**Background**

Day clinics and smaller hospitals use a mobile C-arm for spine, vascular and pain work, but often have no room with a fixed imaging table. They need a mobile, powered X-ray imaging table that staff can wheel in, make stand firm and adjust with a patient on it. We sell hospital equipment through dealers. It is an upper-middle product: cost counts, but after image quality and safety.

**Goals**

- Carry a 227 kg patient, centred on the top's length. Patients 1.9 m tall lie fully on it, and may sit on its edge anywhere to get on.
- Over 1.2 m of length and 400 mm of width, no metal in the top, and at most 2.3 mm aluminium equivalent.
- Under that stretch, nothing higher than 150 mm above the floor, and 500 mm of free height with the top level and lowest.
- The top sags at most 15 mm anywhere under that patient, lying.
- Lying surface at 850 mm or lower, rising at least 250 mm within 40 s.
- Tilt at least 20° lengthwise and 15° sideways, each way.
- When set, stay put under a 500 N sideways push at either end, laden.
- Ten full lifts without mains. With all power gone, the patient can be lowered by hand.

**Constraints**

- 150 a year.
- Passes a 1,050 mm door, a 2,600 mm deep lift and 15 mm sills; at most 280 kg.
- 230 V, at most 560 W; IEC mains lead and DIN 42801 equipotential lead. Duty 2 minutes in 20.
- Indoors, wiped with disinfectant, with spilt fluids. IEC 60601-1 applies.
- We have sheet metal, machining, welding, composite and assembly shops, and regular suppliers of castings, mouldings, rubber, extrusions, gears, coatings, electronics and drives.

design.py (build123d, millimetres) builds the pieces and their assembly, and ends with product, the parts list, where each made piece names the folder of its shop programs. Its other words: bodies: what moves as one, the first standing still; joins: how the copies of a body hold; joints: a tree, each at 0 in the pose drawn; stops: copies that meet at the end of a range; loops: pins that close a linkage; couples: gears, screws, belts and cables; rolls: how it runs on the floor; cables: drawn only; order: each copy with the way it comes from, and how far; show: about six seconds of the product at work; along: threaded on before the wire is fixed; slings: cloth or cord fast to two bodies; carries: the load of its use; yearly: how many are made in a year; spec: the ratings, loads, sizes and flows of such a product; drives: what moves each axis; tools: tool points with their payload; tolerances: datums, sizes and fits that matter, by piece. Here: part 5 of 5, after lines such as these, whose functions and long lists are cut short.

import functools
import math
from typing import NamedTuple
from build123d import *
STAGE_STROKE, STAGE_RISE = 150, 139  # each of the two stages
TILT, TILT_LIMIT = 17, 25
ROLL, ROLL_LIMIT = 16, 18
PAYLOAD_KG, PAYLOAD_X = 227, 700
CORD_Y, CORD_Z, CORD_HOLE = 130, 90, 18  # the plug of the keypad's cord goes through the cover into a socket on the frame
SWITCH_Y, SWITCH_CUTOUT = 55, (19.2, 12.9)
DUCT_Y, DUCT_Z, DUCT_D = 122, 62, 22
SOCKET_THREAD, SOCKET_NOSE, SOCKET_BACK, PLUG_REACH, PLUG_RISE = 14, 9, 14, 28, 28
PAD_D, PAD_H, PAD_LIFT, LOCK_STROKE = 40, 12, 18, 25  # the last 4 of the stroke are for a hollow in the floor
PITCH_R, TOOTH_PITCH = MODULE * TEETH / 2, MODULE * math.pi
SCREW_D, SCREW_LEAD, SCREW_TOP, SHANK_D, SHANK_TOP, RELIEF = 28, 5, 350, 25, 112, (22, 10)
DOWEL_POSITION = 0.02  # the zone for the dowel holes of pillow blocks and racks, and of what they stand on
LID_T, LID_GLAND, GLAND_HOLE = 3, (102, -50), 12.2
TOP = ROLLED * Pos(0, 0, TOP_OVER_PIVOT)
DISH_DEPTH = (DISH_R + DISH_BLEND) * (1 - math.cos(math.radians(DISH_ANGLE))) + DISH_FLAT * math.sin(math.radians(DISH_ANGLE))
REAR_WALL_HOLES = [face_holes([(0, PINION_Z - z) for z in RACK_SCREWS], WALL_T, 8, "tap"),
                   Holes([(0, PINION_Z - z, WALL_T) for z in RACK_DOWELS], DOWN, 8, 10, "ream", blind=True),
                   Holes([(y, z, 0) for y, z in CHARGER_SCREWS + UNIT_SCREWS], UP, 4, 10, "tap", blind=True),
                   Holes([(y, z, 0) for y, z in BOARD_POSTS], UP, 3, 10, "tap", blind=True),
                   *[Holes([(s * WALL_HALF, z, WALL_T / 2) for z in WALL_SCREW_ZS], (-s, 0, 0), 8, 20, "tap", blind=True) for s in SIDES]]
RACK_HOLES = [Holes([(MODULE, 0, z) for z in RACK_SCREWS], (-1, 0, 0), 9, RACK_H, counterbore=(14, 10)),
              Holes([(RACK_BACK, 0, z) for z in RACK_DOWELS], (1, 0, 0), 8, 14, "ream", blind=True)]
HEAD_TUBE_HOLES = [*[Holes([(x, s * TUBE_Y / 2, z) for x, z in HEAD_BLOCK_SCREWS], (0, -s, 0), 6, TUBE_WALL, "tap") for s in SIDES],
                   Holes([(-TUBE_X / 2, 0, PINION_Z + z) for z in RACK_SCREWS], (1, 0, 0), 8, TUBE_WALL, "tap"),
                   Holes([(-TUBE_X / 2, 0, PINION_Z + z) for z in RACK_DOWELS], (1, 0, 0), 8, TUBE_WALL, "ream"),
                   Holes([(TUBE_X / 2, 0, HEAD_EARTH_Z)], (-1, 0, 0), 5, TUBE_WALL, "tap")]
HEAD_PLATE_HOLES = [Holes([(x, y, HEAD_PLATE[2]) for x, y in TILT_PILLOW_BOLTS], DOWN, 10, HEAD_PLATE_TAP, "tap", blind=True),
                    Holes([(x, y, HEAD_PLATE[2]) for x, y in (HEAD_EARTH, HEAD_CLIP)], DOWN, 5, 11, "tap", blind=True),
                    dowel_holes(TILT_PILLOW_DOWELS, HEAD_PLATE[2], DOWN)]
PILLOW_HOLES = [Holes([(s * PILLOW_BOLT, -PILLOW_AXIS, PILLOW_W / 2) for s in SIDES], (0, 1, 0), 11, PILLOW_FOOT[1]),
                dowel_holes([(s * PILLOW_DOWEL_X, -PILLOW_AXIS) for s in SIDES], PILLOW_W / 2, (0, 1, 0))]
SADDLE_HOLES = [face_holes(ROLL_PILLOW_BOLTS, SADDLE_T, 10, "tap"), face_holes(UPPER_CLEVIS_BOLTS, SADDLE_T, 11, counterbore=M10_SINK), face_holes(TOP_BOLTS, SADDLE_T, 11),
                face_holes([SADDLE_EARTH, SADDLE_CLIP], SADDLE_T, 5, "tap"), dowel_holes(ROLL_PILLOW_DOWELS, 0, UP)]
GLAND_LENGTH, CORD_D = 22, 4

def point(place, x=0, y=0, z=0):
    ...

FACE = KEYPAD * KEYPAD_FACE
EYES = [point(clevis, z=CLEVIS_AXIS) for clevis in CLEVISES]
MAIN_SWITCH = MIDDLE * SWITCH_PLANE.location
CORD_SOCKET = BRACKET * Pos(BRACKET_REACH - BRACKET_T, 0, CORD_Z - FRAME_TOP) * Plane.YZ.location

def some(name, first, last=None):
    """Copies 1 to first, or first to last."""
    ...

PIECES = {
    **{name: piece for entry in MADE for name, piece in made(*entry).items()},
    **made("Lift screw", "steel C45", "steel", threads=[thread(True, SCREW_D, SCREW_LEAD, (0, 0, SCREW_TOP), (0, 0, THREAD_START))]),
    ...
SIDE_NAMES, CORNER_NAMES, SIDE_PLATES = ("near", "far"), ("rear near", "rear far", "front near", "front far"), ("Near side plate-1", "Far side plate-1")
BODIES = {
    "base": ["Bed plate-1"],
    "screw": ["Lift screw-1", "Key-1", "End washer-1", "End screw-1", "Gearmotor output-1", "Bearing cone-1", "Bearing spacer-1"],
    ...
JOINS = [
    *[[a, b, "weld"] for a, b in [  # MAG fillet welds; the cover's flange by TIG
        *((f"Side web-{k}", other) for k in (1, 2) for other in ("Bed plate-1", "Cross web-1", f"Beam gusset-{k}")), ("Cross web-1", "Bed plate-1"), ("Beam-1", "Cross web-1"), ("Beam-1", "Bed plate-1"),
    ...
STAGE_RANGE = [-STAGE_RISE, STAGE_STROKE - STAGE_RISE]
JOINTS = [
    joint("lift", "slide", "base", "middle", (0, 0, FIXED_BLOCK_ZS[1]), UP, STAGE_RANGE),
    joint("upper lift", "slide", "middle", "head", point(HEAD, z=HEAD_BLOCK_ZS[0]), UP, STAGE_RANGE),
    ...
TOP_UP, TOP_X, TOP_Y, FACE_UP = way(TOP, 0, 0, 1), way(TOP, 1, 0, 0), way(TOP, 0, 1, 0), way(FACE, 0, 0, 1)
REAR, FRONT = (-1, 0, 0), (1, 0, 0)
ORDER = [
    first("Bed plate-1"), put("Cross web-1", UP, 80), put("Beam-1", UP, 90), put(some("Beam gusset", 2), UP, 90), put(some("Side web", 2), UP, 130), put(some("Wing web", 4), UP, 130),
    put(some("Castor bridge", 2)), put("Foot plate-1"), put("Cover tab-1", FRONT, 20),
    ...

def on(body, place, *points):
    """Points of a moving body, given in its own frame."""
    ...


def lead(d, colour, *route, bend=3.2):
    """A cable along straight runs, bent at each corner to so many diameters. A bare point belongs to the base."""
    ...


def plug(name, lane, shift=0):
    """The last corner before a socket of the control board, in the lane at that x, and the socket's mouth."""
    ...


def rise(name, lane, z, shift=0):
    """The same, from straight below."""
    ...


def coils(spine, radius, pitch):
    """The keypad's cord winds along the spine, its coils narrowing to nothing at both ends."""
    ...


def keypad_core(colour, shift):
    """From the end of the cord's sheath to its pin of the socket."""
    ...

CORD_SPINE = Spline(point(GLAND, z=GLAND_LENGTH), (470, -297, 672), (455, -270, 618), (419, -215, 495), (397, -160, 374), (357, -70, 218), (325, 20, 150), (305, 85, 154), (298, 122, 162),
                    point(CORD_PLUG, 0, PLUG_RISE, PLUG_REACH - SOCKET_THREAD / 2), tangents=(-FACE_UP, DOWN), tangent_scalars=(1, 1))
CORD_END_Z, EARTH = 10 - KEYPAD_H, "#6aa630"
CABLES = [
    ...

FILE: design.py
    lead(2, "orange", *on("middle", MAIN_SWITCH, (-3.5, 0, -17), (-3.5, 0, -28)), (-251, SWITCH_Y + 3.5, 302), *rise("stop", -251, 302, -1.25)),
    lead(CORD_D, "black", point(CORD_SOCKET, z=-SOCKET_BACK), (205, CORD_Y, CORD_Z), (130, DUCT_Y, DUCT_Z), (-160, DUCT_Y, DUCT_Z), (-180, DUCT_Y - 4, DUCT_Z), (-251, DUCT_Y - 4, DUCT_Z),
         (-251, DUCT_Y - 4, plug("keypad", -251)[0][2]), *plug("keypad", -251)),
    {"d": CORD_D, "finish": "black rubber", "through": [["top", list(point(FACE, *LID_GLAND, CORD_END_Z)), list(-FACE_UP)], *coils(CORD_SPINE, 12, 16)]},
    *[keypad_core(colour, 1.25 * (k - 2)) for k, colour in enumerate(("red", "white", "green", "yellow", "black"))]]

DOWELLED = {"Rack": RACK_HOLES, "Rear wall": REAR_WALL_HOLES, "Head tube": HEAD_TUBE_HOLES, "Pillow block": PILLOW_HOLES, "Saddle": SADDLE_HOLES, "Head plate": HEAD_PLATE_HOLES}


def dowel_tolerances(table):
    """The dowel holes of a piece are reamed in one set-up on the mill, so that any rack or pillow block goes on both its dowels."""
    return {"features": [{"at": list(Vector(p) + along * holes.depth / 2), "d": holes.d, "size": "H7", "position": DOWEL_POSITION}
                         for holes in table if holes.kind == "ream" for p, along in zip(holes.points, holes.ways)]}


LOAD_POINT = point(TOP, PAYLOAD_X, 0, -DISH_DEPTH)
UNLOCKED = {f"{corner} lock": PAD_LIFT for corner in CORNER_NAMES}
product = {
    "name": "Mobile X-ray imaging table",
    "yearly": 150,
    "pieces": PIECES,
    "bodies": BODIES,
    "joins": JOINS,
    "joints": JOINTS,
    "loops": [{"between": [f"{side} rod", "top"], "type": "ball", "at": list(EYES[2 + k]), "axis": list(TOP_Y)} for k, side in enumerate(SIDE_NAMES)],
    "couples": [
        {"follows": "lift screw", "drive": "lift", "ratio": -360 / SCREW_LEAD, "between": ["Lift screw-1", "Lift nut-1"]},
        {"follows": "lift screw", "drive": "lift", "ratio": -360 / SCREW_LEAD, "between": ["Lift screw-1", "Safety nut-1"]},
        {"follows": "pinion", "drive": "lift", "ratio": -math.degrees(1 / PITCH_R), "between": ["Pinion-1", "Rack-2"]},
        {"follows": "upper lift", "drive": "pinion", "ratio": -math.radians(PITCH_R), "between": ["Rack-1", "Pinion-1"]}],
    "stops": [{"joint": "lift", "at": at, "between": ["Stop dog-1", pin]} for at, pin in zip(STAGE_RANGE, some("Stop pin", 2))],
    "rolls": {"along": list(FRONT), "wheels": [[f"{corner} wheel", f"Castor wheels-{k}"] for k, corner in enumerate(CORNER_NAMES, 1)]},
    "slings": [["Bellows-1", "middle", "top"]],  # it folds between the upper sleeve and the keel, and is never taut
    # Lift: the screw, racks and pinion run in lithium EP2 grease. 34 N m on Tr 28 x 5 gives 11 kN at a friction of 0.17, and 8.4 kN at 0.24; the rated load asks 7.4.
    # The doubler halves that at the head, which rises 9.6 mm/s.
    # Tilt: two jacks of 16 kN on a lever of 160 mm at the least. Side tilt: the same jacks against each other, with what the tilt leaves them.
    # The rated patient asks 7.2 kN of a jack when lying, and 12.6 kN when sitting on the edge near the nose. Each jack's safety nut holds the top if its nut strips.
    # Locks: 1.2 kN each with the rated patient, and 3.5 kN at the most with that patient on the edge near the nose.
    "drives": [
        {"joint": "lift", "by": ["Gearmotor-1", "Gearmotor output-1"], "rated": 10000, "peak": 12000, "speed": 4.8, "brake": True},
        {"joint": "tilt", "by": ["Jack-1", "Jack rod-1"], "rated": 5100, "peak": 6000, "speed": 1.2, "brake": True, "with": "side tilt"},
        {"joint": "side tilt", "by": ["Jack-2", "Jack rod-2"], "rated": 1500, "peak": 1900, "speed": 2.5, "brake": True, "with": "tilt"},
        *[{"joint": f"{corner} lock", "by": [f"Lock actuator-{k}", f"Lock plunger-{k}"], "rated": 2500, "peak": 3000, "speed": 5, "brake": True} for k, corner in enumerate(CORNER_NAMES, 1)]],
    "tools": [{"on": "Upper skin-1", "at": list(LOAD_POINT), "payload_kg": PAYLOAD_KG}],
    "carries": [{"on": ["Upper skin-1"], "newtons": round(PAYLOAD_KG * 9.81)}],
    "tolerances": {name: dowel_tolerances(table) for name, table in DOWELLED.items()},
    "cables": CABLES,
    "order": ORDER,
    "show": [
        {"move": {"side tilt": -ROLL, "tilt": -TILT}, "seconds": 1.2},
        {"move": {"lift": -STAGE_RISE, **UNLOCKED}, "seconds": 1.2},
        {"move": {"roll": 300}, "seconds": 1},
        {"move": {"lift": 0, **dict.fromkeys(UNLOCKED, 0)}, "seconds": 1.2},
        {"move": {"tilt": -TILT - 15, "side tilt": -ROLL - 12}, "seconds": 1.2},
        {"move": {"tilt": 0, "side tilt": 0}, "seconds": 1.6}],
    "spec": {"grams": 230000, "volts": 230, "watts": 560},
}
